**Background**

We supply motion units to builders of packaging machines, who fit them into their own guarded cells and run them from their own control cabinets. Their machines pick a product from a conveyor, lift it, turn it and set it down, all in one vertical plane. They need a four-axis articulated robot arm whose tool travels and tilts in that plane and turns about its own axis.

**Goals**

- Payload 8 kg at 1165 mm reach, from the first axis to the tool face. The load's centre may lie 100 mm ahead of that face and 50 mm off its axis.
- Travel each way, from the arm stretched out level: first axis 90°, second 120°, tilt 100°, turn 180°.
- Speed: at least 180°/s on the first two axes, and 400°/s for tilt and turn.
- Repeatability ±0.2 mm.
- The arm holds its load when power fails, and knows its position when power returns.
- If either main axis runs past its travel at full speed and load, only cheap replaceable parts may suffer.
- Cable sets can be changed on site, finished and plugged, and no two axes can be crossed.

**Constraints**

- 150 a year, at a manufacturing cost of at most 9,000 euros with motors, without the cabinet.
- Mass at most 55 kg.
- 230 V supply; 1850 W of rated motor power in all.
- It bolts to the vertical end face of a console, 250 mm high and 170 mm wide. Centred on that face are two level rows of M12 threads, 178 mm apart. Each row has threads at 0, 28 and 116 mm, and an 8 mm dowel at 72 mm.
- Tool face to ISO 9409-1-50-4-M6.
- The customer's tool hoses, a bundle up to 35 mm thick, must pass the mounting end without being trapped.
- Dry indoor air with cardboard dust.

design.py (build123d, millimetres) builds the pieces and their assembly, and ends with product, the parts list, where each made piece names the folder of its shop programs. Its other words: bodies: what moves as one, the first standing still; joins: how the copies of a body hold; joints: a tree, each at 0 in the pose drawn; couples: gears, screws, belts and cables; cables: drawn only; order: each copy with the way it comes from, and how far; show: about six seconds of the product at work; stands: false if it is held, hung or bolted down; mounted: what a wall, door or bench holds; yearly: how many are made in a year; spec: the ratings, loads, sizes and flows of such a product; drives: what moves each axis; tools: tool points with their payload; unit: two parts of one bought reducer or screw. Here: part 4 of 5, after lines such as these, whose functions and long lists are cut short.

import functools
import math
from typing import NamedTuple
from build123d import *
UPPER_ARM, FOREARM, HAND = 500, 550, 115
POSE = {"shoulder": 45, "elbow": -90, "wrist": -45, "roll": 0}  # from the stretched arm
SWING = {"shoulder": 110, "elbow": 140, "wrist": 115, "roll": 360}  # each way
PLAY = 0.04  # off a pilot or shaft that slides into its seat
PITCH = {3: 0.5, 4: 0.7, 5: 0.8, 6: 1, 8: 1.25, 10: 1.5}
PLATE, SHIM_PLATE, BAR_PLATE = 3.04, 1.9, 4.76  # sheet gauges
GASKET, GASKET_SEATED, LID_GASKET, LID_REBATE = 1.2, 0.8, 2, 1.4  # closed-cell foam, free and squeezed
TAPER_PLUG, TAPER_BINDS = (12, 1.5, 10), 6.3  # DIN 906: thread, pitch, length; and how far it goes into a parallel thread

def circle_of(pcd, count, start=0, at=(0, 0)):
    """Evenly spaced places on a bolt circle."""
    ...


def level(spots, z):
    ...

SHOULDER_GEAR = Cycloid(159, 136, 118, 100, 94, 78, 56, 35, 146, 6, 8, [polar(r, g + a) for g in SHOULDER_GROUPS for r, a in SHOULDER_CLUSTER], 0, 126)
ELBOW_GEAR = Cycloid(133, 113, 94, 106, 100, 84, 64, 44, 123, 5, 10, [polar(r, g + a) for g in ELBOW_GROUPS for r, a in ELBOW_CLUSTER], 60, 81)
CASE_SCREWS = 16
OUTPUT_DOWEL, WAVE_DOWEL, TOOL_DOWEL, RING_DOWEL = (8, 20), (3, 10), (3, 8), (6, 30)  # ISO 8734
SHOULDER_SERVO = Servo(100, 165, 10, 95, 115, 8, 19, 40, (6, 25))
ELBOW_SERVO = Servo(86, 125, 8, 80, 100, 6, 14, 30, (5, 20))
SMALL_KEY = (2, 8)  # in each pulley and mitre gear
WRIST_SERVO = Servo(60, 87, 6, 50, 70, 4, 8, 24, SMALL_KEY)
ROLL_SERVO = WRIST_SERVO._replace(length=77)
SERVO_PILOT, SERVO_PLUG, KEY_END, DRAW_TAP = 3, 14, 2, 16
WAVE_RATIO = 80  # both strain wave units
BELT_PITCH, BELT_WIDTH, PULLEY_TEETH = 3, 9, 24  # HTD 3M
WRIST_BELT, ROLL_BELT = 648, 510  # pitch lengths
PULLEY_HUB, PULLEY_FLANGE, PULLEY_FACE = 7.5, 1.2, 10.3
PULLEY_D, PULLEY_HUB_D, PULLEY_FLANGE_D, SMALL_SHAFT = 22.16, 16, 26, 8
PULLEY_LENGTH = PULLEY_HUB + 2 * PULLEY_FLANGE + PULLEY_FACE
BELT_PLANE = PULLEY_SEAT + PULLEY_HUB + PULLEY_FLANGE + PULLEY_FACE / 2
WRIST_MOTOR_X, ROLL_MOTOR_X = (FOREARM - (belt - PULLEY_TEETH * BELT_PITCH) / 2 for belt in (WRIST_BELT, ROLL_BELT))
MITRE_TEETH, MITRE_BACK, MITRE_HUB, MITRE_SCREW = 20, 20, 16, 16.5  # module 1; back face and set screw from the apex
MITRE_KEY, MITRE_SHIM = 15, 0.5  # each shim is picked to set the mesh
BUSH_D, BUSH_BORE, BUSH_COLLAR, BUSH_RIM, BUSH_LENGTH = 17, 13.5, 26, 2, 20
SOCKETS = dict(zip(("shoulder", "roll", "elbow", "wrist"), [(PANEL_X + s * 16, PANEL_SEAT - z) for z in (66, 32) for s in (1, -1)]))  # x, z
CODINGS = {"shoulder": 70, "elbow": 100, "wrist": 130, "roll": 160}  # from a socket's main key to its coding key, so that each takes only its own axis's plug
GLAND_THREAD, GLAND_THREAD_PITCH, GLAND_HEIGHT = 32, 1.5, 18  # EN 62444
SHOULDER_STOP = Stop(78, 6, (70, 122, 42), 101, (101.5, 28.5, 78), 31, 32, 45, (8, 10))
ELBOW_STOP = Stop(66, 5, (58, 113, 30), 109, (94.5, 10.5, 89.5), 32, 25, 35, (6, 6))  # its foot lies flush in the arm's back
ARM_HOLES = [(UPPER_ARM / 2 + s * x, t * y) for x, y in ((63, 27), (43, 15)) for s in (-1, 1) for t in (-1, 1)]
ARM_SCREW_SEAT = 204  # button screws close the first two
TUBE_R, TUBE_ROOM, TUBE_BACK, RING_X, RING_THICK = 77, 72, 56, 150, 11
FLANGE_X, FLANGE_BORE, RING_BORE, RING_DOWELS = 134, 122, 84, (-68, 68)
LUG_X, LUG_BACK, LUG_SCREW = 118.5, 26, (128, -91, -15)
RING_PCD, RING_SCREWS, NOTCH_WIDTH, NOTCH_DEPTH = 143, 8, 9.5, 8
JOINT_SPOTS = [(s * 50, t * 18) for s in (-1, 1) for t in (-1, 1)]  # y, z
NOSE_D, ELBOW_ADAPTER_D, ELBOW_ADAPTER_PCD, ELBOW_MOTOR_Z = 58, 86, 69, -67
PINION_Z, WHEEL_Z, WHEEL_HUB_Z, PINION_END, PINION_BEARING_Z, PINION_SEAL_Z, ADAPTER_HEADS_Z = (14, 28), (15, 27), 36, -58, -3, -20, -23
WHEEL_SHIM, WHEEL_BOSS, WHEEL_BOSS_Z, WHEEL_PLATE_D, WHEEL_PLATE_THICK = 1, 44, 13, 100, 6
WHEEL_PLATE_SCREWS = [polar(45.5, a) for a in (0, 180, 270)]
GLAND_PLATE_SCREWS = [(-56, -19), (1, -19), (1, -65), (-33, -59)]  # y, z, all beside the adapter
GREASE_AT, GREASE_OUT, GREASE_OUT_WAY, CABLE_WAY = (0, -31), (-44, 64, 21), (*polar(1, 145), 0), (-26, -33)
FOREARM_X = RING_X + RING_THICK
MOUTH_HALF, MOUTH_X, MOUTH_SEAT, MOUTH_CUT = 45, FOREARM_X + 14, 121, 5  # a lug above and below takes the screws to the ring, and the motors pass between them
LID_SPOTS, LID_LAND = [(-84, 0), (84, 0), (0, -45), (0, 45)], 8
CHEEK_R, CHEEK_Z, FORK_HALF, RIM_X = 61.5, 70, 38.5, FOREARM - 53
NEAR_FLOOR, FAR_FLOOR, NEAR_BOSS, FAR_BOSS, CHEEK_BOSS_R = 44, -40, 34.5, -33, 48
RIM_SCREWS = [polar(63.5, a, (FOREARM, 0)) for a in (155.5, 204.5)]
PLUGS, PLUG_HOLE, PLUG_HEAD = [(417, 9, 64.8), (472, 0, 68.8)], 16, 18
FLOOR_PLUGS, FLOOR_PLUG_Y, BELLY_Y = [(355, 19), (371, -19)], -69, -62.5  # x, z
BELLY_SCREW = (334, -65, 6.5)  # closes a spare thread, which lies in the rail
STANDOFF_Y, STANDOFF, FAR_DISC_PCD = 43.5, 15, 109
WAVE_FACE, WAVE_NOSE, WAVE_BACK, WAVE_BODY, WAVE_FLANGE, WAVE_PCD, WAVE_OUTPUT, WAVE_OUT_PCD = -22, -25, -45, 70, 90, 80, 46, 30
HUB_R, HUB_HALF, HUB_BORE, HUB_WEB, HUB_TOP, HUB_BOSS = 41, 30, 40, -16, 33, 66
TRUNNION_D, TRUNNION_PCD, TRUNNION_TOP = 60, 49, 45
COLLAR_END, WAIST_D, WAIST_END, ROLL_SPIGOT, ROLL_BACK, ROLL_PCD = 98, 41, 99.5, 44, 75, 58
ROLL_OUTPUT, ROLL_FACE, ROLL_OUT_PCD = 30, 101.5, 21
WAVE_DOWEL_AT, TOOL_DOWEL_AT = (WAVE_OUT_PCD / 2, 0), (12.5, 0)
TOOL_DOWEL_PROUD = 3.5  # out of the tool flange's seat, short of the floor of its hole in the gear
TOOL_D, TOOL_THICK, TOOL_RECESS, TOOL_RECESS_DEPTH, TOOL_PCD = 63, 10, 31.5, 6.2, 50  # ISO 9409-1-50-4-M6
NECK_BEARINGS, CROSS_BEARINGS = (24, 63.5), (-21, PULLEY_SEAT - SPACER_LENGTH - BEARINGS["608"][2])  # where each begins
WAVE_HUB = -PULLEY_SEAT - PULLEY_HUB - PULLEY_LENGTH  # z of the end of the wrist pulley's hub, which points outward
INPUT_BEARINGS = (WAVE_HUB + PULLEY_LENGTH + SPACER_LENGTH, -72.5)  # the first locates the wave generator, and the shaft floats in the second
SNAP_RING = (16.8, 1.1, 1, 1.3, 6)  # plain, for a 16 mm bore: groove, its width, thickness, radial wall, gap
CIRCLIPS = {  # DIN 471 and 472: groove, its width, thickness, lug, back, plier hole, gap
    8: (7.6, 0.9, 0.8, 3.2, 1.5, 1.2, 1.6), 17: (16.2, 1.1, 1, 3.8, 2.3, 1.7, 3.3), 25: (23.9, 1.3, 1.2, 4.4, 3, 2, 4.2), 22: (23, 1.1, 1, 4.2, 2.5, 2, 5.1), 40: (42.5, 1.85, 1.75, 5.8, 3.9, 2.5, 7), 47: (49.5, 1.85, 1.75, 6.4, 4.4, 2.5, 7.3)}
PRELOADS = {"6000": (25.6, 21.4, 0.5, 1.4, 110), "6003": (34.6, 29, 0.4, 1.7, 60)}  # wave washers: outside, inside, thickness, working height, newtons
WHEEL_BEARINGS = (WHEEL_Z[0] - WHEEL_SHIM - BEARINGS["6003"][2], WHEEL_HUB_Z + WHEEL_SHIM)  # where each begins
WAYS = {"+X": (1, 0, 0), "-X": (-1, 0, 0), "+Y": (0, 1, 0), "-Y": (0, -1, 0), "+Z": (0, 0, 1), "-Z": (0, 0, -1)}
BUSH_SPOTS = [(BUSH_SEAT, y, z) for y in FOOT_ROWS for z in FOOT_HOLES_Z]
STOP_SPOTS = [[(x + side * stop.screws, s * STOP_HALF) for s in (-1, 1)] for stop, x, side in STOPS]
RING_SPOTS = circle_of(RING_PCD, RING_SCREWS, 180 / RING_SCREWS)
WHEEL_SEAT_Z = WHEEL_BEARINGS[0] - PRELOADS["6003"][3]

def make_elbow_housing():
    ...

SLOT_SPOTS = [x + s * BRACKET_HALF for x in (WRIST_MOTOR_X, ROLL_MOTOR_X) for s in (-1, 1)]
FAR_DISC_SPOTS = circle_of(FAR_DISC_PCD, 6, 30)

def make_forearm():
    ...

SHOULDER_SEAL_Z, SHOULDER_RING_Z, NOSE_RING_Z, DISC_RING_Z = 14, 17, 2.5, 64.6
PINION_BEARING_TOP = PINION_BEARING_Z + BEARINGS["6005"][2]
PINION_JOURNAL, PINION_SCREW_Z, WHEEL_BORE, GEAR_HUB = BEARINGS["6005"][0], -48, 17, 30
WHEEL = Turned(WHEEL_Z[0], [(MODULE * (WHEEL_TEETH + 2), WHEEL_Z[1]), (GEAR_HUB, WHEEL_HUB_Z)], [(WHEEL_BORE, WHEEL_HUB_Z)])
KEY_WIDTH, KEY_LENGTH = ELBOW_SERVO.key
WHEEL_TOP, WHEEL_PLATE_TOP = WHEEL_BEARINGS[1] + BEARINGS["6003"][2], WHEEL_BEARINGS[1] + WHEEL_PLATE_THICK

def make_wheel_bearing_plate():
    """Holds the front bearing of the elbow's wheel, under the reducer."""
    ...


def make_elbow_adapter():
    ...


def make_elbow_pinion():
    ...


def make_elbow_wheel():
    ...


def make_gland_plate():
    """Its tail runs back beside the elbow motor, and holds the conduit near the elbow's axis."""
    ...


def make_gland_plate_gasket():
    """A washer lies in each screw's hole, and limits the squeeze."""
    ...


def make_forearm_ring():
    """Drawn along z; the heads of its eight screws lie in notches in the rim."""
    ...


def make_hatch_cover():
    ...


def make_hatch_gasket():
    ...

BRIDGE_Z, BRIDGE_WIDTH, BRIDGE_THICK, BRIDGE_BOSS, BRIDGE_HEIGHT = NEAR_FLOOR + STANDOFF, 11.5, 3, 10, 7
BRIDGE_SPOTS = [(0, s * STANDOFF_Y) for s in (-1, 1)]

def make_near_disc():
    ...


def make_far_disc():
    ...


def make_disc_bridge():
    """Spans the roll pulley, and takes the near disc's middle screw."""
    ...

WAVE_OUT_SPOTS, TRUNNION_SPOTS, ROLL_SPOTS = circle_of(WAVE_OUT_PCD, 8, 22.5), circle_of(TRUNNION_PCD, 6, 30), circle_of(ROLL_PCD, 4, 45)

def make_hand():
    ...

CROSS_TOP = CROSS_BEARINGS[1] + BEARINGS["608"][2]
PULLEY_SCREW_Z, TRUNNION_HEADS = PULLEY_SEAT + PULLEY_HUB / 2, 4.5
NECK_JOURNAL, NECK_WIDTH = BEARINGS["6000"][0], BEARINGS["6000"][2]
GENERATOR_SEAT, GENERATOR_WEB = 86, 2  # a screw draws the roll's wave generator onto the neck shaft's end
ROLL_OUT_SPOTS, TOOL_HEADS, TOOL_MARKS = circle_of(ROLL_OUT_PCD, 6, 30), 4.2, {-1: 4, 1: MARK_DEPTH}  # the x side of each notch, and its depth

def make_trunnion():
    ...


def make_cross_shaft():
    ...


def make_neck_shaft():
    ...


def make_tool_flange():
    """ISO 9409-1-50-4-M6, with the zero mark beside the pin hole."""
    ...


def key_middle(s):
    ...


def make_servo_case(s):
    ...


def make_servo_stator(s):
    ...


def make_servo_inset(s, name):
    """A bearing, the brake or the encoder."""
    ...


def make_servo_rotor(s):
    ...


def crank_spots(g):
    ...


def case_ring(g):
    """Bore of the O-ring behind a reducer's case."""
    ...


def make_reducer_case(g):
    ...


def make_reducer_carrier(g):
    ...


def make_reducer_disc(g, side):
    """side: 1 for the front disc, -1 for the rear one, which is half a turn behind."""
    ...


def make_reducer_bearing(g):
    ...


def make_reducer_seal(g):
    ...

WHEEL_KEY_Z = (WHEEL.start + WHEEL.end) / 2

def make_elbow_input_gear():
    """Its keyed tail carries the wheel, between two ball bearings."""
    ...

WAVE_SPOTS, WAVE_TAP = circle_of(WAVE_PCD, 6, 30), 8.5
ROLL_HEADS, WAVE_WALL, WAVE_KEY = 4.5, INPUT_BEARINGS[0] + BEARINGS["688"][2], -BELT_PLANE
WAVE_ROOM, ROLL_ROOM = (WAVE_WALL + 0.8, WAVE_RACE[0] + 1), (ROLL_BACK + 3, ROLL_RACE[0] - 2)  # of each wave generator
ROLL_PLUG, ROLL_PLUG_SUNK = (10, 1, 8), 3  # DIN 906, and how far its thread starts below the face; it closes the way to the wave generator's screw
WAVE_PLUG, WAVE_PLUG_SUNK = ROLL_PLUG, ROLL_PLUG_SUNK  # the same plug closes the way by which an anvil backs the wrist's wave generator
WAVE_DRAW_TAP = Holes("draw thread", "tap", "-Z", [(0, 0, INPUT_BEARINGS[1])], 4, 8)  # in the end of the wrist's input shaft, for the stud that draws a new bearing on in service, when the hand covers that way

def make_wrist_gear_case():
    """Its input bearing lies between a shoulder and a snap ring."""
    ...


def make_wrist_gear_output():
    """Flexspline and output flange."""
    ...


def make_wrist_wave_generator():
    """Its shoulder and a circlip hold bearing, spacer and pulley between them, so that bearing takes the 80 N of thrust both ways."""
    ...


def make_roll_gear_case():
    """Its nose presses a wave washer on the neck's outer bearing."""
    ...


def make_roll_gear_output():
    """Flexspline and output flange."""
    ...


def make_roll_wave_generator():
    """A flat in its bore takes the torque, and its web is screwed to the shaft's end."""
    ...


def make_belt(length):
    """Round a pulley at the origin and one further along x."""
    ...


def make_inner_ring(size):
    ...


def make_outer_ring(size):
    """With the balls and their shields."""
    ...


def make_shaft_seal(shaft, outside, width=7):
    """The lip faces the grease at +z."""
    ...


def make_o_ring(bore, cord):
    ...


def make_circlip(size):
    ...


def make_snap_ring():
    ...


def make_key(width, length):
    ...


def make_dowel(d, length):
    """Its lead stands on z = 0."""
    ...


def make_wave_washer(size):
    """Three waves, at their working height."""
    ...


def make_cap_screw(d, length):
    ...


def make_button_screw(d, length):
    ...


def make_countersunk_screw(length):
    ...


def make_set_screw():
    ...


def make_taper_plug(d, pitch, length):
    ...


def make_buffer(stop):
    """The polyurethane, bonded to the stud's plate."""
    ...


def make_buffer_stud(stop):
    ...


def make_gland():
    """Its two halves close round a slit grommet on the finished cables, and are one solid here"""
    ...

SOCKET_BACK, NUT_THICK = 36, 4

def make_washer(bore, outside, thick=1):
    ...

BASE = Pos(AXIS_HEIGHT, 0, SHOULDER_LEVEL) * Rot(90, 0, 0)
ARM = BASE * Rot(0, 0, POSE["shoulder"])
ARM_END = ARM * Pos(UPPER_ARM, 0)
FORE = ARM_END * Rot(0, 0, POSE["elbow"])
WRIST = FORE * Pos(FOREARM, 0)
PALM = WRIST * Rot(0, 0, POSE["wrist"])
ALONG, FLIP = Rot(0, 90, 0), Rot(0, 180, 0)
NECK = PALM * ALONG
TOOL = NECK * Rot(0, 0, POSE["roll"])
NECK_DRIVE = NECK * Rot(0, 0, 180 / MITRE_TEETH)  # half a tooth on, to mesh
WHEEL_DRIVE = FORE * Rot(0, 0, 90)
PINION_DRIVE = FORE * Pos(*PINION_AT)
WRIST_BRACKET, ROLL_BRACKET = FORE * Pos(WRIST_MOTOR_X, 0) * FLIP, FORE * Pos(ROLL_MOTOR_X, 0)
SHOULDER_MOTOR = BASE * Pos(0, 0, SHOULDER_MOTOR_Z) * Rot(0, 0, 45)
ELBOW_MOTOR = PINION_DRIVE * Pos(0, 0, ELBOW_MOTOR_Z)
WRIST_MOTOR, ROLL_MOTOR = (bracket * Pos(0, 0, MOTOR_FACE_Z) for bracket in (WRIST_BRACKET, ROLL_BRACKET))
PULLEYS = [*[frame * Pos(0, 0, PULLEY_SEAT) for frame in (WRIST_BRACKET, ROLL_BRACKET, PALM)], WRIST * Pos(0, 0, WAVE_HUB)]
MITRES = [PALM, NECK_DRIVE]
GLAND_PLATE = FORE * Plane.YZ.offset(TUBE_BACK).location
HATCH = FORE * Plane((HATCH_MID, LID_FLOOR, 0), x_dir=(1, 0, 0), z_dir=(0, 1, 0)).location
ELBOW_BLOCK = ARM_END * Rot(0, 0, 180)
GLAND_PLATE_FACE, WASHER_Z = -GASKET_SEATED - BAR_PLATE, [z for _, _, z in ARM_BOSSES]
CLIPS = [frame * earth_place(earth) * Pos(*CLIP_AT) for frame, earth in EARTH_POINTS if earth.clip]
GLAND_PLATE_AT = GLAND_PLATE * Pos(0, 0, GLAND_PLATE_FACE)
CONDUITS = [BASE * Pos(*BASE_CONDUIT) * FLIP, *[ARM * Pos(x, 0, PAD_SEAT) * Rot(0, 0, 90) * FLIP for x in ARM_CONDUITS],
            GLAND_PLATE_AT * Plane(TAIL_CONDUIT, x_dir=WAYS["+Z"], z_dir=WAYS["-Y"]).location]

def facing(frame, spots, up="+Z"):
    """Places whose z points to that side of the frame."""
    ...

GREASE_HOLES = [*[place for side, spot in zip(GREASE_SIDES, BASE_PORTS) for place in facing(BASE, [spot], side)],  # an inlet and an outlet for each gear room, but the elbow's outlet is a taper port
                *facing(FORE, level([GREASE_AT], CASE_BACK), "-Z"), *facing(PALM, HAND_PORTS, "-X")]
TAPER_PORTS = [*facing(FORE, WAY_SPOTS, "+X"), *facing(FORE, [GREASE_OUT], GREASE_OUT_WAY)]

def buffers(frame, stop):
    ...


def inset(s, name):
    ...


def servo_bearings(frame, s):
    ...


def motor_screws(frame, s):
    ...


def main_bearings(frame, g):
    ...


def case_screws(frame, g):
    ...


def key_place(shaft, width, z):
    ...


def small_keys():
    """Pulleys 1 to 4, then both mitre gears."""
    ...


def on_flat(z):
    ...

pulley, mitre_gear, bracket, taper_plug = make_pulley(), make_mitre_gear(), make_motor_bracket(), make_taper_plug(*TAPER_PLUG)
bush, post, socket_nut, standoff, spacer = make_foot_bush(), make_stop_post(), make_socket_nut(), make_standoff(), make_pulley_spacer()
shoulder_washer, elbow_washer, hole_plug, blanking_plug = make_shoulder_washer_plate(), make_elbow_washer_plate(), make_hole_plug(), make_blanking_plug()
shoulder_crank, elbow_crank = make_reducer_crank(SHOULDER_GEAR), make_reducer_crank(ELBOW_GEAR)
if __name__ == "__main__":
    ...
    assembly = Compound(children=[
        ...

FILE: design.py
        *[place * make_buffer(ELBOW_STOP) for place in buffers(ELBOW_BLOCK, ELBOW_STOP)],  # Elbow buffer
        *[place * make_buffer_stud(ELBOW_STOP) for place in buffers(ELBOW_BLOCK, ELBOW_STOP)],  # Elbow buffer stud
        *[place * make_cap_screw(6, 16) for place in facing(ARM, level(STOP_SPOTS[0], WASHER_Z[0] - SHOULDER_STOP.heads))],  # Shoulder stop screw
        *[place * make_cap_screw(6, 16) for place in facing(ARM, level(STOP_SPOTS[1], WASHER_Z[1] - ELBOW_STOP.heads))],  # Elbow stop screw
        *[place * make_button_screw(5, 8) for place in facing(ARM, level(ARM_HOLES[:2], ARM_SCREW_SEAT))],  # Arm screw

        FORE * make_elbow_housing(),  # Elbow housing-1
        FORE * make_reducer_case(ELBOW_GEAR),  # Elbow reducer case-1
        FORE * make_reducer_seal(ELBOW_GEAR),  # Elbow reducer seal-1
        ARM_END * make_reducer_carrier(ELBOW_GEAR),  # Elbow reducer carrier-1
        ARM_END * make_reducer_disc(ELBOW_GEAR, 1),  # Elbow reducer front disc-1
        ARM_END * make_reducer_disc(ELBOW_GEAR, -1),  # Elbow reducer rear disc-1
        *[place * elbow_crank for place in [ARM_END * Pos(*spot) for spot in crank_spots(ELBOW_GEAR)]],  # Elbow reducer crankshaft
        *[place * make_reducer_bearing(ELBOW_GEAR) for place in main_bearings(ARM_END, ELBOW_GEAR)],  # Elbow reducer main bearing
        WHEEL_DRIVE * make_elbow_input_gear(),  # Elbow reducer input gear-1
        FORE * Pos(0, 0, ELBOW_GEAR.back + 0.7) * make_o_ring(case_ring(ELBOW_GEAR), 2),  # Elbow case O-ring-1
        *[place * make_cap_screw(5, 30) for place in case_screws(FORE, ELBOW_GEAR)],  # Elbow case screw
        WHEEL_DRIVE * make_elbow_wheel(),  # Elbow wheel-1
        WHEEL_DRIVE * key_place(WHEEL_BORE, KEY_WIDTH, WHEEL_KEY_Z) * make_key(KEY_WIDTH, KEY_LENGTH),  # Elbow key-1
        *[place * make_washer(WHEEL_BORE + PLAY, 24, WHEEL_SHIM) for place in [FORE * Pos(0, 0, z) for z in (WHEEL.start - WHEEL_SHIM, WHEEL.end)]],  # Wheel shim
        *[place * make_inner_ring("6003") for place in [FORE * Pos(0, 0, z) for z in WHEEL_BEARINGS]],  # Wheel bearing inner ring
        *[place * make_outer_ring("6003") for place in [FORE * Pos(0, 0, z) for z in WHEEL_BEARINGS]],  # Wheel bearing outer ring
        WHEEL_DRIVE * Pos(0, 0, WHEEL_BEARINGS[0] - CIRCLIPS[WHEEL_BORE][2]) * make_circlip(WHEEL_BORE),  # Wheel circlip-1
        FORE * Pos(0, 0, WHEEL_SEAT_Z) * make_wave_washer("6003"),  # Wheel wave washer-1
        FORE * make_wheel_bearing_plate(),  # Wheel bearing plate-1
        *[place * make_cap_screw(4, 12) for place in facing(FORE, level(WHEEL_PLATE_SCREWS, WHEEL_PLATE_TOP))],  # Bearing plate screw
        PINION_DRIVE * make_elbow_adapter(),  # Elbow adapter-1
        PINION_DRIVE * Pos(0, 0, NOSE_RING_Z) * make_o_ring(54, 2),  # Elbow adapter O-ring-1
        *[place * make_cap_screw(5, 25) for place in facing(PINION_DRIVE, level(circle_of(ELBOW_ADAPTER_PCD, 4, 45), ADAPTER_HEADS_Z), "-Z")],  # Elbow adapter screw
        PINION_DRIVE * make_elbow_pinion(),  # Elbow pinion-1
        PINION_DRIVE * Pos(0, 0, PINION_BEARING_Z) * make_inner_ring("6005"),  # Pinion bearing inner ring-1
        PINION_DRIVE * Pos(0, 0, PINION_BEARING_Z) * make_outer_ring("6005"),  # Pinion bearing outer ring-1
        PINION_DRIVE * Pos(0, 0, PINION_BEARING_TOP) * make_circlip(47),  # Adapter circlip-1
        PINION_DRIVE * Pos(0, 0, PINION_BEARING_Z - CIRCLIPS[PINION_JOURNAL][2]) * make_circlip(PINION_JOURNAL),  # Pinion circlip-1
        PINION_DRIVE * Pos(-(ELBOW_SERVO.shaft - PLAY) / 2 - 4, 0, PINION_SCREW_Z) * Rot(0, -90, 0) * make_set_screw(),  # Pinion set screw-1
        PINION_DRIVE * Pos(0, 0, PINION_SEAL_Z) * make_shaft_seal(PINION_JOURNAL, 40),  # Elbow shaft seal-1
        PINION_DRIVE * Pos(0, 0, PINION_SEAL_Z - CIRCLIPS[40][2]) * make_circlip(40),  # Seal circlip-1
        ELBOW_MOTOR * make_servo_case(ELBOW_SERVO),  # Elbow motor case-1
        ELBOW_MOTOR * make_servo_stator(ELBOW_SERVO),  # Elbow motor stator-1
        ELBOW_MOTOR * make_servo_rotor(ELBOW_SERVO),  # Elbow motor rotor-1
        ELBOW_MOTOR * inset(ELBOW_SERVO, "brake") * make_servo_inset(ELBOW_SERVO, "brake"),  # Elbow motor brake-1
        ELBOW_MOTOR * inset(ELBOW_SERVO, "encoder") * make_servo_inset(ELBOW_SERVO, "encoder"),  # Elbow motor encoder-1
        *[place * make_servo_inset(ELBOW_SERVO, "front bearing") for place in servo_bearings(ELBOW_MOTOR, ELBOW_SERVO)],  # Elbow motor bearing
        ELBOW_MOTOR * key_place(ELBOW_SERVO.shaft, KEY_WIDTH, key_middle(ELBOW_SERVO)) * make_key(KEY_WIDTH, KEY_LENGTH),  # Elbow key-2
        *[place * make_cap_screw(6, 20) for place in motor_screws(ELBOW_MOTOR, ELBOW_SERVO)],  # Elbow motor screw
        GLAND_PLATE * Pos(0, 0, -GASKET) * make_gland_plate_gasket(),  # Gland plate gasket-1
        *[place * make_washer(4.3, 9, GASKET_SEATED) for place in facing(GLAND_PLATE, level(GLAND_PLATE_SCREWS, -GASKET_SEATED))],  # Gland plate washer
        GLAND_PLATE_AT * make_gland_plate(),  # Gland plate-1
        *[place * make_cap_screw(4, 12) for place in facing(GLAND_PLATE, level(GLAND_PLATE_SCREWS, GLAND_PLATE_FACE), "-Z")],  # Gland plate screw
        GLAND_PLATE_AT * Pos(*CABLE_WAY) * FLIP * make_gland(),  # Housing gland-1
        *[place * make_button_screw(4, 8) for place in facing(FORE, [LUG_SCREW], "-Y")],  # Lug screw
        FORE * ALONG * make_forearm_ring(),  # Forearm ring-1
        *[place * make_cap_screw(5, 12) for place in facing(FORE * ALONG, level(RING_SPOTS, FOREARM_X - NOTCH_DEPTH))],  # Ring screw
        *[place * make_dowel(*RING_DOWEL) for place in facing(FORE, [(RING_X + (RING_THICK - RING_DOWEL[1]) / 2, 0, z) for z in RING_DOWELS], "+X")],  # Ring dowel
        *[place * make_cap_screw(6, 25) for place in facing(FORE, [(MOUTH_X, y, z) for y, z in JOINT_SPOTS], "+X")],  # Forearm screw

        FORE * make_forearm(),  # Forearm-1
        HATCH * Pos(0, 0, -LID_REBATE) * make_hatch_gasket(),  # Hatch gasket-1
        HATCH * make_hatch_cover(),  # Hatch cover-1
        *[place * make_button_screw(4, 10) for place in facing(HATCH, level(LID_SPOTS, PLATE))],  # Hatch screw
        *[place * hole_plug for place in facing(FORE, PLUGS)],  # Hole plug
        *[place * blanking_plug for place in facing(FORE, [(x, FLOOR_PLUG_Y, z) for x, z in FLOOR_PLUGS], "-Y")],  # Blanking plug
        *[place * taper_plug for place in [port * Pos(0, 0, TAPER_PLUG[2] - TAPER_BINDS) for port in TAPER_PORTS]],  # Taper plug
        *[place * make_button_screw(4, 8) for place in facing(FORE, [BELLY_SCREW], "-Y")],  # Belly screw
        *[place * bracket for place in (WRIST_BRACKET, ROLL_BRACKET)],  # Motor bracket
        *[place * make_washer(5.3, 10) for place in facing(FORE, [(x, BELLY_Y, 0) for x in SLOT_SPOTS], "-Y")],  # Motor bracket washer
        *[place * make_button_screw(5, 30) for place in facing(FORE, [(x, BELLY_Y - 1, 0) for x in SLOT_SPOTS], "-Y")],  # Motor bracket screw
        WRIST_MOTOR * make_servo_case(WRIST_SERVO),  # Wrist motor case-1
        WRIST_MOTOR * make_servo_stator(WRIST_SERVO),  # Wrist motor stator-1
        WRIST_MOTOR * make_servo_rotor(WRIST_SERVO),  # Wrist motor rotor-1
        WRIST_MOTOR * inset(WRIST_SERVO, "brake") * make_servo_inset(WRIST_SERVO, "brake"),  # Wrist motor brake-1
        WRIST_MOTOR * inset(WRIST_SERVO, "encoder") * make_servo_inset(WRIST_SERVO, "encoder"),  # Wrist motor encoder-1
        *[place * make_servo_inset(WRIST_SERVO, "front bearing") for place in servo_bearings(WRIST_MOTOR, WRIST_SERVO)],  # Wrist motor bearing
        *[place * make_cap_screw(4, 12) for place in motor_screws(WRIST_MOTOR, WRIST_SERVO)],  # Wrist motor screw
        ROLL_MOTOR * make_servo_case(ROLL_SERVO),  # Roll motor case-1
        ROLL_MOTOR * make_servo_stator(ROLL_SERVO),  # Roll motor stator-1
        ROLL_MOTOR * make_servo_rotor(ROLL_SERVO),  # Roll motor rotor-1
        ROLL_MOTOR * inset(ROLL_SERVO, "brake") * make_servo_inset(ROLL_SERVO, "brake"),  # Roll motor brake-1
        ROLL_MOTOR * inset(ROLL_SERVO, "encoder") * make_servo_inset(ROLL_SERVO, "encoder"),  # Roll motor encoder-1
        *[place * make_servo_inset(ROLL_SERVO, "front bearing") for place in servo_bearings(ROLL_MOTOR, ROLL_SERVO)],  # Roll motor bearing
        *[place * make_cap_screw(4, 12) for place in motor_screws(ROLL_MOTOR, ROLL_SERVO)],  # Roll motor screw
        *[place * pulley for place in PULLEYS],  # Pulley
        *[place * spacer for place in (PALM * Pos(0, 0, CROSS_TOP), WRIST * Pos(0, 0, WAVE_HUB + PULLEY_LENGTH))],  # Pulley spacer
        *[place * make_key(*SMALL_KEY) for place in small_keys()],  # Hub key
        *[place * make_set_screw() for place in [frame * on_flat(PULLEY_HUB / 2) for frame in PULLEYS]],  # Pulley set screw
        FORE * Pos(WRIST_MOTOR_X, 0, -BELT_PLANE) * make_belt(WRIST_BELT),  # Wrist belt-1
        FORE * Pos(ROLL_MOTOR_X, 0, BELT_PLANE) * make_belt(ROLL_BELT),  # Roll belt-1
        WRIST * make_wrist_gear_case(),  # Wrist gear case-1
        PALM * make_wrist_gear_output(),  # Wrist gear output-1
        PALM * Pos(0, 0, WAVE_FACE) * make_taper_plug(*WAVE_PLUG),  # Wrist gear plug-1
        WRIST * make_wrist_wave_generator(),  # Wrist wave generator-1
        *[place * make_inner_ring("688") for place in [WRIST * Pos(0, 0, z) for z in INPUT_BEARINGS]],  # Input bearing inner ring
        *[place * make_outer_ring("688") for place in [WRIST * Pos(0, 0, z) for z in INPUT_BEARINGS]],  # Input bearing outer ring
        WRIST * Pos(0, 0, INPUT_BEARINGS[0] - SNAP_RING[2]) * make_snap_ring(),  # Input snap ring-1
        WRIST * Pos(0, 0, WAVE_HUB - CIRCLIPS[SMALL_SHAFT][2]) * make_circlip(SMALL_SHAFT),  # Input circlip-1
        PALM * Pos(*WAVE_DOWEL_AT, HUB_WEB) * FLIP * make_dowel(*WAVE_DOWEL),  # Hand dowel-1
        *[place * make_cap_screw(4, 12) for place in facing(WRIST, level(WAVE_SPOTS, WAVE_BACK), "-Z")],  # Wrist gear screw
        WRIST * FLIP * make_far_disc(),  # Far disc-1
        *[place * make_countersunk_screw(10) for place in facing(WRIST * FLIP, level(FAR_DISC_SPOTS, CHEEK_Z))],  # Far disc screw
        *[place * make_o_ring(97, 1.5) for place in facing(WRIST, [(0, 0, DISC_RING_Z), (0, 0, -DISC_RING_Z)])],  # Disc O-ring
        *[place * standoff for place in facing(WRIST, level(BRIDGE_SPOTS, NEAR_FLOOR))],  # Standoff
        WRIST * Pos(0, 0, BRIDGE_Z) * make_disc_bridge(),  # Disc bridge-1
        *[place * make_countersunk_screw(10) for place in facing(WRIST, level(BRIDGE_SPOTS, BRIDGE_Z + BRIDGE_THICK))],  # Bridge screw
        WRIST * make_near_disc(),  # Near disc-1
        WRIST * Pos(0, 0, CHEEK_Z) * make_washer(5.3, 15),  # Disc washer-1
        WRIST * Pos(0, 0, CHEEK_Z + 1) * make_button_screw(5, 12),  # Disc screw-1
        *[place * make_washer(4.3, 12) for place in facing(FORE, level(RIM_SCREWS, CHEEK_Z))],  # Rim washer
        *[place * make_button_screw(4, 8) for place in facing(FORE, level(RIM_SCREWS, CHEEK_Z + 1))],  # Rim screw

        PALM * make_hand(),  # Hand-1
        *[place * make_cap_screw(4, 12) for place in facing(PALM, level(WAVE_OUT_SPOTS, HUB_WEB))],  # Hand screw
        PALM * make_trunnion(),  # Trunnion-1
        *[place * make_cap_screw(4, 16) for place in facing(PALM, level(TRUNNION_SPOTS, TRUNNION_TOP - TRUNNION_HEADS))],  # Trunnion screw
        PALM * Pos(0, 0, HUB_TOP) * make_inner_ring("6812"),  # Wrist bearing inner ring-1
        WRIST * Pos(0, 0, HUB_TOP) * make_outer_ring("6812"),  # Wrist bearing outer ring-1
        PALM * make_cross_shaft(),  # Cross shaft-1
        PALM * Pos(0, 0, CROSS_BEARINGS[0]) * make_inner_ring("625"),  # Tail bearing inner ring-1
        PALM * Pos(0, 0, CROSS_BEARINGS[0]) * make_outer_ring("625"),  # Tail bearing outer ring-1
        PALM * Pos(0, 0, CROSS_BEARINGS[1]) * make_inner_ring("608"),  # Cross bearing inner ring-1
        PALM * Pos(0, 0, CROSS_BEARINGS[1]) * make_outer_ring("608"),  # Cross bearing outer ring-1
        PALM * Pos(0, 0, CROSS_BEARINGS[1] - CIRCLIPS[22][2]) * make_circlip(22),  # Trunnion circlip-1
        *[place * mitre_gear for place in MITRES],  # Mitre gear
        *[place * make_washer(SMALL_SHAFT + PLAY, 14, MITRE_SHIM) for place in [frame * Pos(0, 0, MITRE_BACK) for frame in MITRES]],  # Mitre shim
        *[place * make_set_screw() for place in [frame * on_flat(MITRE_SCREW) for frame in MITRES]],  # Mitre set screw
        NECK_DRIVE * make_neck_shaft(),  # Neck shaft-1
        *[place * make_inner_ring("6000") for place in [NECK * Pos(0, 0, z) for z in NECK_BEARINGS]],  # Neck bearing inner ring
        *[place * make_outer_ring("6000") for place in [NECK * Pos(0, 0, z) for z in NECK_BEARINGS]],  # Neck bearing outer ring
        NECK * Pos(0, 0, NECK_BEARINGS[1] + NECK_WIDTH) * make_wave_washer("6000"),  # Neck wave washer-1
        NECK * make_roll_gear_case(),  # Roll gear case-1
        TOOL * make_roll_gear_output(),  # Roll gear output-1
        NECK_DRIVE * make_roll_wave_generator(),  # Roll wave generator-1
        NECK_DRIVE * Pos(0, 0, GENERATOR_SEAT + GENERATOR_WEB) * make_cap_screw(4, 10),  # Wave generator screw-1
        TOOL * Pos(0, 0, ROLL_FACE) * make_taper_plug(*ROLL_PLUG),  # Roll gear plug-1
        *[place * make_cap_screw(4, 12) for place in facing(NECK, level(ROLL_SPOTS, COLLAR_END - ROLL_HEADS))],  # Roll gear screw
        TOOL * make_tool_flange(),  # Tool flange-1
        TOOL * Pos(*TOOL_DOWEL_AT, ROLL_FACE - TOOL_DOWEL_PROUD + TOOL_DOWEL[1]) * FLIP * make_dowel(*TOOL_DOWEL),  # Tool flange dowel-1
        *[place * make_cap_screw(4, 10) for place in facing(TOOL, level(ROLL_OUT_SPOTS, HAND - TOOL_RECESS_DEPTH - TOOL_HEADS))],  # Tool flange screw
    ])


# ---- Product
def point(frame, x=0, y=0, z=0):
    return [round(v, 3) for v in (frame * Pos(x, y, z)).position]


def way(frame, x=0, y=0, z=0):
    return [round(b - a, 4) for a, b in zip(frame.position, (frame * Pos(x, y, z)).position)]


def copies(name, count=1, first=1):
    return [f"{name}-{k}" for k in range(first, first + count)]


def ones(*names):
    return [f"{name}-1" for name in names]


def thread(d, start, end, pitch=None, male=False):
    return {"male": male, "d": d, "pitch": pitch or PITCH[d], "from": list(start), "to": list(end)}


def taps(d, spots, face, depth):
    return [thread(d, (x, y, face), (x, y, face - depth)) for x, y in spots]


def made(material, finish):
    return {"material": material, "finish": finish}


def bought(name, material, finish, grams, **more):
    return {"bought": name, "material": material, "finish": finish, "grams": grams, **more}


def standard(name, finish="zinc steel"):
    return {"bought": name, "finish": finish}


def servo(joint, name, grams):
    shares = {"case": (0.24, "aluminium", "black paint"), "stator": (0.36, "copper", "copper"), "rotor": (0.22, "steel", "steel"), "brake": (0.13, "steel", "blackened steel"),
              "encoder": (0.02, "PA6-GF30", "dark green plastic"), "bearing": (0.015, "bearing steel", "ground steel")}
    parts = {f"{joint} motor {part}": bought(name, material, finish, round(share * grams)) for part, (share, material, finish) in shares.items()}
    if joint == "Shoulder":
        parts["Shoulder motor rotor"]["threads"] = taps(6, [(0, 0)], SHOULDER_SERVO.reach, DRAW_TAP)
    return parts


def reducer(joint, g, name, grams):
    shares = {"case": 0.27, "carrier": 0.44, "front disc": 0.08, "rear disc": 0.08, "crankshaft": 0.02, "main bearing": 0.02, "input gear": 0.03}
    parts = {f"{joint} reducer {part}": bought(name, "steel", "steel", round(share * grams)) for part, share in shares.items()}
    parts[f"{joint} reducer carrier"]["threads"] = taps(g.out_screw, g.out_spots, g.face, 2 * g.out_screw)
    return parts | {f"{joint} reducer seal": bought(name, "rubber", "black rubber", 8)}


def bearing(name, size):
    return {f"{name} {side} ring": {"bought": f"BEARING {size}"} for side in ("inner", "outer")}


def circlip(size, grams):
    groove, width, thick = CIRCLIPS[size][:3]
    kind = "bore circlip DIN 472" if groove > size else "shaft circlip DIN 471"
    return bought(f"{kind} {size} x {thick}, groove {groove} x {width}", "spring steel", "blackened spring steel", grams, flexible=True)


def dowel(d, length):
    return bought(f"hardened dowel pin {d} m6 x {length}, steel, ISO 8734", "hardened steel, 60 HRC", "ground steel", round(d * d * length / 162.2, 2))


def preload(size):
    outside, inside, thick, _, newtons = PRELOADS[size]
    return bought(f"wave spring washer for bearing {size}, {outside} x {inside} x {thick}, {newtons} N", "spring steel", "bright steel", round(outside * thick / 19, 1), flexible=True)


def buffer(joint, stop, grams, finish):
    d, length = stop.stud
    name = f"polyurethane stop buffer {stop.d} x {stop.length}, 92 Shore A, on a steel plate with M{d} stud"
    return {f"{joint} buffer": bought(name, "TPU", finish, grams[0]), f"{joint} buffer stud": bought(name, "steel", "zinc steel", grams[1], threads=[thread(d, (0, 0, 0), (0, 0, -length), male=True)])}


PAINT, BLACK_ANODISED, BLACK_STEEL = "#a9afbb paint", "black anodised", "blackened steel"

# The four A356 castings are solution treated, quenched and aged to T6 before they are machined.
MADE = {
    "Base": made("aluminium A356", "black paint"),
    "Foot bush": made("stainless steel 304", "stainless steel"),
    "Hose holder": made("aluminium 6061-T6", BLACK_ANODISED),
    "Stop post": made("steel C45", BLACK_STEEL),
    "Socket bracket": made("mild steel S235", "zinc steel"),
    "Shoulder adapter": made("aluminium 6061-T6", BLACK_ANODISED),
    "Upper arm": made("aluminium A356", PAINT),
    "Shoulder clamp plate": made("steel C45", "#6f6f72 phosphated steel"),
    "Elbow clamp plate": made("steel C45", "#6f6f72 phosphated steel"),
    "Shoulder washer plate": made("steel C45", BLACK_STEEL),
    "Elbow washer plate": made("steel C45", BLACK_STEEL),
    "Stop block": made("steel C45", BLACK_STEEL),
    "Elbow stop block": made("steel C45", BLACK_STEEL),
    "Elbow housing": made("aluminium A356", PAINT),
    "Elbow adapter": made("aluminium 6061-T6", BLACK_ANODISED),
    "Elbow pinion": made("case-hardening steel 16MnCr5", "steel"),
    "Elbow wheel": made("case-hardening steel 16MnCr5", "steel"),
    "Wheel bearing plate": made("aluminium 6061-T6", "aluminium"),
    "Gland plate": made("aluminium 5052-H32", BLACK_ANODISED),
    "Gland plate gasket": made("foam", "black rubber"),
    "Forearm ring": made("aluminium 6061-T6", BLACK_ANODISED),
    "Forearm": made("aluminium A356", PAINT),
    "Hatch cover": made("aluminium 5052-H32", PAINT),
    "Hatch gasket": made("foam", "black rubber"),
    "Motor bracket": made("aluminium 6061-T6", "aluminium"),
    "Near disc": made("aluminium 6061-T6", BLACK_ANODISED),
    "Far disc": made("aluminium 6061-T6", BLACK_ANODISED),
    "Disc bridge": made("aluminium 6061-T6", "aluminium"),
    "Hand": made("aluminium 7075-T6", "#8e8f94 anodised"),
    "Trunnion": made("aluminium 7075-T6", "aluminium"),
    "Cross shaft": made("alloy steel 42CrMo4", "steel"),
    "Neck shaft": made("alloy steel 42CrMo4", "steel"),
    "Pulley spacer": made("stainless steel 303", "stainless steel"),
    "Tool flange": made("steel C45", BLACK_STEEL),
}
WRIST_GEAR = f"strain wave reducer unit, size 20, flat, {WAVE_RATIO}:1, 24 N m rated, with crossed roller bearing, a seat for the input bearing and a tapped input shaft"
ROLL_GEAR = f"strain wave reducer unit, size 14, square flange, {WAVE_RATIO}:1, 10 N m rated, with crossed roller bearing"
WRIST_BEARING = "thin section bearing 60 x 78 x 10, radial, sealed, 11.4 kN"
CONDUIT_SWIVEL = "split swivel flange for corrugated conduit size 23, turning freely, with a slit strain relief grommet for four plugged cables"
BOUGHT = {
    **servo("Shoulder", "AC servo motor 230 V 1 kW, 3.2 N m, 5000 rpm, with 24 V brake, absolute encoder and thermal protector", 4600),
    **servo("Elbow", "AC servo motor 230 V 600 W, 1.9 N m, 5000 rpm, with 24 V brake, absolute encoder and thermal protector", 2700),
    **servo("Wrist", "AC servo motor 230 V 150 W, 0.48 N m, 6000 rpm, with 24 V brake, absolute encoder and thermal protector", 1200),
    **servo("Roll", "AC servo motor 230 V 100 W, 0.32 N m, 6000 rpm, with 24 V brake, absolute encoder and thermal protector", 1000),
    **reducer("Shoulder", SHOULDER_GEAR, f"cycloidal reducer {SHOULDER_GEAR.ratio}:1, 500 N m rated, with main bearings", 6300),
    **reducer("Elbow", ELBOW_GEAR, f"cycloidal reducer {ELBOW_GEAR.ratio}:1, 245 N m rated, with main bearings", 3800),
    "Wrist gear case": bought(WRIST_GEAR, "steel", "steel", 380),
    "Wrist gear output": bought(WRIST_GEAR, "steel", "steel", 160, threads=[*taps(4, WAVE_OUT_SPOTS, WAVE_FACE, WAVE_TAP), thread(WAVE_PLUG[0], (0, 0, WAVE_FACE - WAVE_PLUG_SUNK), (0, 0, WAVE_ROOM[1]), WAVE_PLUG[1])]),
    "Wrist wave generator": bought(WRIST_GEAR, "steel", "steel", 110, threads=[thread(WAVE_DRAW_TAP.d, *WAVE_DRAW_TAP.spots, (0, 0, INPUT_BEARINGS[1] + WAVE_DRAW_TAP.depth))]),
    "Roll gear case": bought(ROLL_GEAR, "steel", BLACK_STEEL, 200),
    "Roll gear output": bought(ROLL_GEAR, "steel", BLACK_STEEL, 80, threads=[*taps(4, ROLL_OUT_SPOTS, ROLL_FACE, WAVE_TAP), thread(ROLL_PLUG[0], (0, 0, ROLL_FACE - ROLL_PLUG_SUNK), (0, 0, ROLL_ROOM[1]), ROLL_PLUG[1])]),
    "Roll wave generator": bought(ROLL_GEAR, "steel", "steel", 45),
    "Pulley": bought("timing pulley HTD 3M, 24 teeth, 9 mm belt, bore 8 with keyway", "aluminium 6061", "aluminium", 14, threads=[thread(4, (SMALL_SHAFT / 2, 0, PULLEY_HUB / 2), (PULLEY_HUB_D / 2, 0, PULLEY_HUB / 2))]),
    **{f"{joint} belt": bought(f"timing belt round-tooth 3 mm, 9 wide, endless, {length} long, {length // BELT_PITCH} teeth", "rubber", "black rubber", length // 50, flexible=True) for joint, length in (("Wrist", WRIST_BELT), ("Roll", ROLL_BELT))},
    # The elbow's spur pair shares the reducer's room, which is nine tenths full of fluid synthetic grease, NLGI 00, so none is flung off.
    # The mitre gears run at up to 6.3 m/s in stiff grease, between sealed bearings.
    "Mitre gear": bought("mitre gear, module 1, 20 teeth, bore 8 with keyway, hardened", "steel C45", "steel", 15, threads=[thread(4, (SMALL_SHAFT / 2, 0, MITRE_SCREW), (MITRE_HUB / 2, 0, MITRE_SCREW))]),
    **bearing("Pinion bearing", "6005"), **bearing("Cross bearing", "608"), **bearing("Tail bearing", "625"), **bearing("Neck bearing", "6000"),
    **bearing("Wheel bearing", "6003"), **bearing("Input bearing", "688"),
    "Neck wave washer": preload("6000"), "Wheel wave washer": preload("6003"),
    "Mitre shim": bought("shim ring 8 x 14 x 0.5, steel, DIN 988", "steel", "bright steel", 0.4),
    "Wheel shim": bought("shim ring 17 x 24 x 1, steel, DIN 988", "steel", "bright steel", 1.8),
    "Output dowel": dowel(*OUTPUT_DOWEL), "Ring dowel": dowel(*RING_DOWEL), "Hand dowel": dowel(*WAVE_DOWEL), "Tool flange dowel": dowel(*TOOL_DOWEL),
    **buffer("Shoulder", SHOULDER_STOP, (42, 16), "black rubber"), **buffer("Elbow", ELBOW_STOP, (20, 9), "#1f8f2a plastic"),
    "Wrist bearing inner ring": bought(WRIST_BEARING, "bearing steel", "ground steel", 43),
    "Wrist bearing outer ring": bought(WRIST_BEARING, "bearing steel", "ground steel", 60),
    "Shoulder shaft seal": bought("rotary shaft seal 30 x 47 x 7, type A, nbr", "rubber", "black rubber", 16),
    "Elbow shaft seal": bought("rotary shaft seal 25 x 40 x 7, type A, nbr", "rubber", "black rubber", 12),
    **{f"{name} O-ring": {"bought": f"ORING {size}"} for name, size in (("Shoulder adapter", "76x2"), ("Shoulder case", f"{case_ring(SHOULDER_GEAR)}x2"), ("Elbow adapter", "54x2"), ("Elbow case", f"{case_ring(ELBOW_GEAR)}x2"), ("Disc", "97x1.5"))},
    "Wheel circlip": circlip(WHEEL_BORE, 0.8), "Pinion circlip": circlip(PINION_JOURNAL, 1.9), "Adapter circlip": circlip(47, 7.5), "Seal circlip": circlip(40, 4.7), "Trunnion circlip": circlip(22, 1.1),
    "Input circlip": circlip(SMALL_SHAFT, 0.2),
    "Input snap ring": bought(f"plain bore snap ring SB 16, without lugs, groove {SNAP_RING[0]} x {SNAP_RING[1]}", "spring steel", "blackened spring steel", 0.4, flexible=True),
    "Shoulder key": bought("parallel key DIN6885 A 6 x 6 x 25, steel C45", "steel C45", "bright steel", 6.7),
    "Elbow key": bought("parallel key DIN6885 A 5 x 5 x 20, steel C45", "steel C45", "bright steel", 3.7),
    "Hub key": bought("parallel key DIN6885 A 2 x 2 x 8, steel C45", "steel C45", "bright steel", 0.24),
    **{f"{joint.title()} socket": bought(f"M23 hybrid panel socket, keyed, coding key at {angle} degrees, 8 poles, 630 V 30 A, M20 x 1.5, with cable clamp", "brass", "nickel", 85,
                                         threads=[thread(20, (0, 0, 0), (0, 0, -12), 1.5, True)]) for joint, angle in CODINGS.items()},
    "Socket nut": bought("lock nut M20 x 1.5, 24 across flats", "brass", "nickel", 6, threads=[thread(20, (0, 0, 0), (0, 0, NUT_THICK), 1.5)]),
    "Housing gland": bought("split cable gland M32 x 1.5 for plugged cables, with a slit grommet for 2 x 7 mm", "PA6-GF30", "black plastic", 22, threads=[thread(GLAND_THREAD, (0, 0, 0), (0, 0, -8), GLAND_THREAD_PITCH, True)]),
    "Conduit flange": bought("split flange for corrugated conduit size 23, with a slit strain relief grommet for four plugged cables", "PA6-GF30", "black plastic", 26),
    "Conduit swivel": bought(CONDUIT_SWIVEL, "PA6-GF30", "black plastic", 24),
    "Conduit swivel sleeve": bought(CONDUIT_SWIVEL, "acetal (POM)", "black plastic", 8),
    "Earth lug": bought("bare ring terminal 4 mm2, M5", "copper, tinned", "tin", 1.5),
    "Wire clip": bought("P-clip for 4.5 to 5 mm, 9.5 wide, M5, coated steel", "mild steel", "black plastic", 2.5),
    "Earth washer": standard("DIN137 M5"), "Gland plate washer": standard("ISO7089 M4"), "Motor bracket washer": standard("ISO7089 M5"),
    "Sealing ring": bought("flat sealing ring DIN 7603 10 x 14 x 1, copper, for M10", "copper, annealed", "copper", 0.6),
    "Input gear sealing ring": bought("flat sealing ring DIN 7603 6 x 10 x 1, copper, for M6", "copper, annealed", "copper", 0.4),
    "Grease plug": bought("screw plug DIN908 M10x1, steel, hexagon socket 5", "mild steel S235", "zinc steel", 7.3, threads=[thread(10, (0, 0, 0), (0, 0, -8), 1, True)]),
    "Blanking plug": bought("hexagon blanking plug M12 x 1.5, 17 across flats", "mild steel S235", "zinc steel", 20, threads=[thread(12, (0, 0, 0), (0, 0, -8), 1.5, True)]),
    "Taper plug": bought("taper screw plug DIN906 M12x1.5, steel, hexagon socket 6", "mild steel S235", BLACK_STEEL, 6.9,
                         threads=[thread(TAPER_PLUG[0], (0, 0, 0), (0, 0, -TAPER_PLUG[2]), TAPER_PLUG[1], True) | {"taper": "1:16"}]),
    **{name: bought("taper screw plug DIN906 M10x1, steel, hexagon socket 5", "mild steel S235", BLACK_STEEL, 4.1, threads=[thread(d, (0, 0, 0), (0, 0, -length), pitch, True) | {"taper": "1:16"}])
       for name, (d, pitch, length) in (("Roll gear plug", ROLL_PLUG), ("Wrist gear plug", WAVE_PLUG))},
    "Hole plug": bought("ribbed push-in plug for a 16 mm hole, flat head 18", "LDPE", "black plastic", 0.6),
    "Standoff": bought("brass spacer pillar M4, 15 long, with stud", "brass", "brass", 5.4, threads=[thread(4, (0, 0, 0), (0, 0, -8), male=True), thread(4, (0, 0, STANDOFF), (0, 0, STANDOFF - 8))]),
    "Rim washer": bought("large or penny washer ISO7093 M4, 12 x 1, zinc steel", "mild steel", "zinc steel", 0.8),
    "Disc washer": bought("large or penny washer ISO7093 M5, 15 x 1, zinc steel", "mild steel", "zinc steel", 1.2),
    **{f"{name} screw": standard(f"ISO4762 {size}") for name, size in {
        "Socket bracket": "M6x16", "Stop post": "M10x70", "Earth": "M5x10", "Wire clip": "M5x10", "Shoulder adapter": "M6x20", "Shoulder motor": "M8x25", "Shoulder case": "M6x35", "Shoulder output": "M8x30", "Elbow output": "M10x35",
        "Shoulder stop": "M6x16", "Elbow stop": "M6x16", "Conduit": "M5x12", "Input gear": "M6x30", "Bearing plate": "M4x12", "Elbow case": "M5x30", "Elbow adapter": "M5x25", "Elbow motor": "M6x20", "Gland plate": "M4x12", "Ring": "M5x12",
        "Forearm": "M6x25", "Wrist motor": "M4x12", "Roll motor": "M4x12", "Wrist gear": "M4x12", "Hand": "M4x12", "Trunnion": "M4x16", "Roll gear": "M4x12", "Wave generator": "M4x10", "Tool flange": "M4x10"}.items()},
    "Washer plate screw": standard("ISO4762 M5x12", BLACK_STEEL),
    "Hatch screw": standard("ISO7380 M4x10", BLACK_STEEL), "Motor bracket screw": standard("ISO7380 M5x30", BLACK_STEEL), "Lug screw": standard("ISO7380 M4x8", BLACK_STEEL), "Belly screw": standard("ISO7380 M4x8", BLACK_STEEL),
    "Arm screw": standard("ISO7380 M5x8", BLACK_STEEL), "Disc screw": standard("ISO7380 M5x12"), "Rim screw": standard("ISO7380 M4x8"),
    "Far disc screw": standard("ISO10642 M4x10", BLACK_STEEL), "Bridge screw": standard("ISO10642 M4x10"),
    **{f"{name} set screw": standard("ISO4026 M4x4", BLACK_STEEL) for name in ("Pinion", "Pulley", "Mitre")},
}


def stator_side(joint):
    return ones(*[f"{joint} motor {part}" for part in ("case", "stator", "brake", "encoder")]) + copies(f"{joint} motor bearing", 2)


def carrier_side(joint):
    return ones(*[f"{joint} reducer {part}" for part in ("carrier", "front disc", "rear disc")]) + copies(f"{joint} reducer crankshaft", 3) + copies(f"{joint} reducer main bearing", 2)


def whole_motor(joint):
    return stator_side(joint) + ones(f"{joint} motor rotor")


def whole_reducer(joint):
    """Without the loose input gear."""
    return carrier_side(joint) + ones(*[f"{joint} reducer {part}" for part in ("case", "seal")])


def rings(name, k=1):
    return [f"{name} inner ring-{k}", f"{name} outer ring-{k}"]


def pulley_set(k):
    return [f"Pulley-{k}", f"Pulley set screw-{k}"]


def plug_set(*numbers):
    return [f"{part}-{k}" for k in numbers for part in ("Sealing ring", "Grease plug")]


def conduit_screws(k):
    return copies("Conduit screw", 2, 2 * k - 1)


def buffer_set(joint, k):
    return [f"{joint} buffer-{k}", f"{joint} buffer stud-{k}"]


def earth_set(k):
    return [f"{part}-{k}" for part in ["Earth lug", "Earth washer", "Earth screw"] + ["Wire clip", "Wire clip screw"] * (k <= len(CLIPS))]


SWIVEL = ones("Conduit swivel", "Conduit swivel sleeve")
BODIES = {
    "base": ["Base-1"],
    "shoulder rotor": ones("Shoulder motor rotor", "Shoulder key", "Shoulder reducer input gear", "Input gear sealing ring", "Input gear screw"),
    "upper arm": [*ones("Upper arm", "Shoulder clamp plate", "Elbow clamp plate", "Stop block", "Elbow stop block"), *carrier_side("Shoulder"), *carrier_side("Elbow"), *copies("Output dowel", 2),
                  *copies("Shoulder washer plate", 3), *copies("Elbow washer plate", 3), *copies("Shoulder output screw", 18), *copies("Elbow output screw", 6), *copies("Washer plate screw", 3),
                  *copies("Shoulder stop screw", 2), *copies("Elbow stop screw", 2), *copies("Arm screw", 2), *[part for joint in ("Shoulder", "Elbow") for k in (1, 2) for part in buffer_set(joint, k)],
                  *copies("Conduit flange", 2, 2), *conduit_screws(2), *conduit_screws(3), *earth_set(2), *earth_set(3)],
    "forearm": [*ones("Elbow housing", "Elbow reducer case", "Elbow reducer seal", "Elbow case O-ring", "Elbow adapter", "Elbow adapter O-ring", "Pinion bearing outer ring", "Adapter circlip", "Elbow shaft seal",
                      "Seal circlip", "Wheel bearing plate", "Wheel wave washer", "Housing gland", "Lug screw", "Belly screw", "Gland plate gasket", "Gland plate", "Forearm ring", "Forearm", "Hatch gasket", "Hatch cover",
                      "Wrist belt", "Roll belt", "Wrist gear case", "Input snap ring", "Far disc", "Disc bridge", "Near disc", "Disc washer", "Disc screw", "Wrist bearing outer ring"),
                *SWIVEL, *conduit_screws(4), *plug_set(3), *earth_set(4), *earth_set(5), *earth_set(6), *stator_side("Elbow"), *stator_side("Wrist"), *stator_side("Roll"), *copies("Bearing plate screw", 3),
                *copies("Elbow case screw", CASE_SCREWS), *copies("Ring screw", RING_SCREWS), *copies("Wrist gear screw", 6), *copies("Far disc screw", 6), *copies("Gland plate washer", 4), *copies("Taper plug", 5), *copies("Motor bracket washer", 4),
                *[copy for name in ("Elbow adapter", "Elbow motor", "Gland plate", "Forearm", "Hatch", "Motor bracket", "Wrist motor", "Roll motor") for copy in copies(f"{name} screw", 4)],
                *[copy for name in ("Ring dowel", "Wheel bearing outer ring", "Input bearing outer ring", "Hole plug", "Blanking plug", "Motor bracket", "Disc O-ring", "Standoff", "Bridge screw", "Rim washer", "Rim screw") for copy in copies(name, 2)]],
    "elbow input": [*ones("Elbow reducer input gear", "Elbow wheel", "Elbow key", "Wheel circlip"), *copies("Wheel bearing inner ring", 2), *copies("Wheel shim", 2)],
    "elbow rotor": [*ones("Elbow motor rotor", "Elbow pinion", "Pinion bearing inner ring", "Pinion circlip", "Pinion set screw"), "Elbow key-2"],
    "wrist rotor": ["Wrist motor rotor-1", "Hub key-1", *pulley_set(1)],
    "wrist input": ["Wrist wave generator-1", "Hub key-4", "Pulley spacer-2", "Input circlip-1", *pulley_set(4), *copies("Input bearing inner ring", 2)],
    "roll rotor": ["Roll motor rotor-1", "Hub key-2", *pulley_set(2)],
    "hand": [*ones("Hand", "Hand dowel", "Wrist gear output", "Wrist gear plug", "Trunnion", "Wrist bearing inner ring", "Tail bearing outer ring", "Cross bearing outer ring", "Trunnion circlip", "Neck wave washer", "Roll gear case"),
             *plug_set(4, 5), *copies("Hand screw", 8), *copies("Trunnion screw", 6), *copies("Neck bearing outer ring", 2), *copies("Roll gear screw", 4)],
    "cross shaft": [*ones("Cross shaft", "Tail bearing inner ring", "Cross bearing inner ring", "Mitre gear", "Mitre shim", "Mitre set screw", "Pulley spacer"), "Hub key-3", "Hub key-5", *pulley_set(3)],
    "neck shaft": [*ones("Neck shaft", "Roll wave generator", "Wave generator screw"), "Mitre gear-2", "Mitre shim-2", "Mitre set screw-2", "Hub key-6", *copies("Neck bearing inner ring", 2)],
    "flange": [*ones("Tool flange", "Tool flange dowel", "Roll gear output", "Roll gear plug"), *copies("Tool flange screw", 6)],
}
# Screws and set screws go in with medium threadlocker, which also seals the tapped through holes, taper plugs with sealant; earth screws and the other plugs go in dry.
# The screws of the reducers and the stops are grade 12.9.
# The lip seals' shells are 0.2 oversize and their lips undersize until they are fitted; both have their fitted sizes here
JOINS = [
    *[[bush, "Base-1", "press"] for bush in [*copies("Foot bush", 6), "Hose holder-1"]],
    *[[plug, "Forearm-1", "press"] for plug in copies("Hole plug", 2)],
    *[[ring, "Neck shaft-1", "press"] for ring in copies("Neck bearing inner ring", 2)],
    *[[ring, "Elbow reducer input gear-1", "press"] for ring in copies("Wheel bearing inner ring", 2)],
    ["Input bearing inner ring-1", "Wrist wave generator-1", "press"],
    ["Input bearing outer ring-2", "Far disc-1", "press"],
    *[[pin, seat, "press"] for pin, seat in zip(copies("Output dowel", 2), ones("Shoulder reducer carrier", "Elbow reducer carrier"))],
    *[[*buffer_set(joint, k), "glue"] for joint in ("Shoulder", "Elbow") for k in (1, 2)],  # bonded by their maker
    *[[pin, "Forearm ring-1", "press"] for pin in copies("Ring dowel", 2)],
    *[[*ones(part, seat), "press"] for part, seat in (
        ("Shoulder shaft seal", "Shoulder adapter"), ("Elbow shaft seal", "Elbow adapter"), ("Pinion bearing inner ring", "Elbow pinion"), ("Wrist bearing inner ring", "Trunnion"),
        ("Cross bearing inner ring", "Cross shaft"), ("Tail bearing outer ring", "Hand"), ("Hand dowel", "Hand"), ("Tool flange dowel", "Tool flange"))],
    *[[*ones(clip, seat), "snap"] for clip, seat in (("Wheel circlip", "Elbow reducer input gear"), ("Pinion circlip", "Elbow pinion"), ("Adapter circlip", "Elbow adapter"), ("Seal circlip", "Elbow adapter"), ("Trunnion circlip", "Trunnion"),
                                                      ("Input snap ring", "Wrist gear case"), ("Input circlip", "Wrist wave generator"))],
]


def hinge(name, on, moves, frame):
    swing = {"range": [-SWING[name] - POSE[name], SWING[name] - POSE[name]]} if name in SWING else {}
    return {"name": name, "type": "hinge", "on": on, "moves": moves, "at": point(frame), "axis": way(frame, z=1), **swing}


def put(names, frame, side, travel=80):
    return {"put": [names] if isinstance(names, str) else names, "from": way(frame, *WAYS[side]), "travel": travel}


def lead(names, frame, *moves):
    return {"put": [names] if isinstance(names, str) else names, "path": [way(frame, *move) for move in moves]}


def group(name, first, *steps):
    return {"group": name, "steps": [{"put": [first] if isinstance(first, str) else first}, *steps]}


def belt_motor(joint, k, frame):
    return group(f"{joint} motor", f"Motor bracket-{k}", put(whole_motor(joint), frame, "-Z"), put(copies(f"{joint} motor screw", 4), frame, "-Z", 100),
                 put(f"Hub key-{k}", frame, "-X", 20), put(f"@pulley {k}", frame, "+Z"))


def stop_set(joint, block, frame, stop):
    return group(f"{joint} stop", block, *[put(buffer_set(joint, k), place, "+Z") for k, place in enumerate(buffers(frame, stop), 1)])


def conduit_steps(k):
    return put(SWIVEL if k == len(CONDUITS) else f"Conduit flange-{k}", CONDUITS[k - 1], "+Z"), put(conduit_screws(k), CONDUITS[k - 1], "+Z")


def plug_steps(*numbers):
    return [put(part, GREASE_HOLES[k - 1], "+Z", 220) for k in numbers for part in plug_set(k)]


# The finished harness is laid in last, motor plugs first through the open ways, and the split conduit, flanges and gland are closed round it before the hatch.
ORDER = [
    {"put": ["Base-1"]},
    *[lead(f"Foot bush-{k + 1}", BASE, (BUSH_LENGTH + 2, 0, 0), (0, 0, math.copysign(100, z))) for k, (_, _, z) in sorted(enumerate(BUSH_SPOTS), key=lambda spot: abs(spot[1][2]))],
    put("Hose holder-1", BASE, "+Z"),
    group("shoulder adapter", "Shoulder adapter-1", put("Shoulder shaft seal-1", BASE, "+Z"), put("Shoulder adapter O-ring-1", BASE, "+Z")),
    put("@shoulder adapter", BASE, "-Z", 120),
    put(copies("Shoulder adapter screw", 4), BASE, "-Z", 120),
    group("shoulder reducer", whole_reducer("Shoulder"), put("Shoulder case O-ring-1", BASE, "-Z"), put("Output dowel-1", BASE, "+Z")),
    put("@shoulder reducer", BASE, "+Z", 100),
    put(copies("Shoulder case screw", CASE_SCREWS), BASE, "+Z"),
    group("shoulder motor", whole_motor("Shoulder"), put("Shoulder key-1", SHOULDER_MOTOR, "+X"), put("Shoulder reducer input gear-1", BASE, "+Z"),
          put("Input gear sealing ring-1", BASE, "+Z"), put("Input gear screw-1", BASE, "+Z")),
    put("@shoulder motor", BASE, "-Z", 140),
    put(copies("Shoulder motor screw", 4), BASE, "-Z", 220),
    *plug_steps(1, 2),
    put(copies("Stop post", 2), BASE, "+Z"),
    put(copies("Stop post screw", 2), BASE, "+Z"),
    *[put(part, BASE, "-Z", 160) for part in earth_set(1)],
    put("Socket bracket-1", BASE, "-Z", 160),
    put(copies("Socket bracket screw", 2), BASE, "-Z", 160),
    put([f"{joint.title()} socket-1" for joint in SOCKETS], BASE, "-Y", 120),
    put(copies("Socket nut", 4), BASE, "+Y", 160),
    *conduit_steps(1),

    stop_set("Shoulder", "Stop block-1", ARM, SHOULDER_STOP),
    stop_set("Elbow", "Elbow stop block-1", ELBOW_BLOCK, ELBOW_STOP),
    group("upper arm", "Upper arm-1", put("@Shoulder stop", ARM, "-Z"), put("@Elbow stop", ARM, "-Z"), put(copies("Shoulder stop screw", 2) + copies("Elbow stop screw", 2), ARM, "+Z", 130),
          put(copies("Arm screw", 2), ARM, "+Z"), *conduit_steps(2), *conduit_steps(3),
          *[put(list(parts), ARM, "-Z") for parts in zip(earth_set(2), earth_set(3))],
          put(ones("Shoulder clamp plate", "Elbow clamp plate"), ARM, "+Z", 120), put(copies("Elbow washer plate", 3), ARM, "+Z", 120), put(copies("Washer plate screw", 3), ARM, "+Z", 120)),
    put("@upper arm", ARM, "+Z"),
    put(copies("Shoulder washer plate", 3), ARM, "+Z", 120),
    *[put(copies("Shoulder output screw", 18)[k::2], ARM, "+Z", 140) for k in (0, 1)],

    *[group(f"pulley {k}", f"Pulley-{k}", put(f"Pulley set screw-{k}", frame, "+X")) for k, frame in enumerate(PULLEYS, 1)],
    group("near disc", "Near disc-1", put("Disc O-ring-1", WRIST, "-Z")),
    group("far disc", "Far disc-1", put("Disc O-ring-2", WRIST, "+Z"), put(rings("Input bearing", 2), WRIST, "+Z")),
    belt_motor("Wrist", 1, WRIST_MOTOR),
    belt_motor("Roll", 2, ROLL_MOTOR),
    group("hand", "Hand-1", put("Hand dowel-1", PALM, "-Z"),  # pressed through the web until it meets an anvil that stands in the trunnion's seat
          put(rings("Tail bearing"), PALM, "+Z"), *plug_steps(4, 5)),
    group("wrist gear", ones("Wrist gear case", "Wrist gear output", "Wrist wave generator"),
          put(rings("Input bearing", 1), WRIST, "-Z"),  # pressed by a sleeve on the inner ring, while an anvil pin through the output backs the wave generator
          put("Input snap ring-1", WRIST, "-Z"), put("Pulley spacer-2", WRIST, "-Z"), put("Hub key-4", WRIST, "-X"), put("@pulley 4", WRIST, "-Z"), put("Input circlip-1", WRIST, "-Z"),
          put("Wrist gear plug-1", WRIST, "+Z")),
    group("tool flange", "Tool flange-1", put("Tool flange dowel-1", NECK, "-Z")),  # pressed by a hollow punch that stops on the seat, with the tool's face on the anvil
    group("neck shaft", "Neck shaft-1", put(rings("Neck bearing", 1), NECK, "-Z"), put(rings("Neck bearing", 2), NECK, "+Z"),
          put("Mitre shim-2", NECK, "-Z"), put("Hub key-6", NECK_DRIVE, "-X"), put("Mitre gear-2", NECK, "-Z"), put("Mitre set screw-2", NECK_DRIVE, "+X")),
    group("trunnion", "Trunnion-1", put(rings("Cross bearing"), PALM, "-Z"), put("Trunnion circlip-1", PALM, "-Z"), put("Cross shaft-1", PALM, "-Z"),
          put("Pulley spacer-1", PALM, "+Z"), put("Hub key-3", PALM, "-X"), put("@pulley 3", PALM, "+Z"), put("Mitre shim-1", PALM, "-Z"), put("Hub key-5", PALM, "-X"), put("Mitre gear-1", PALM, "-Z"), put("Mitre set screw-1", PALM, "+X"), put(rings("Wrist bearing"), PALM, "-Z")),
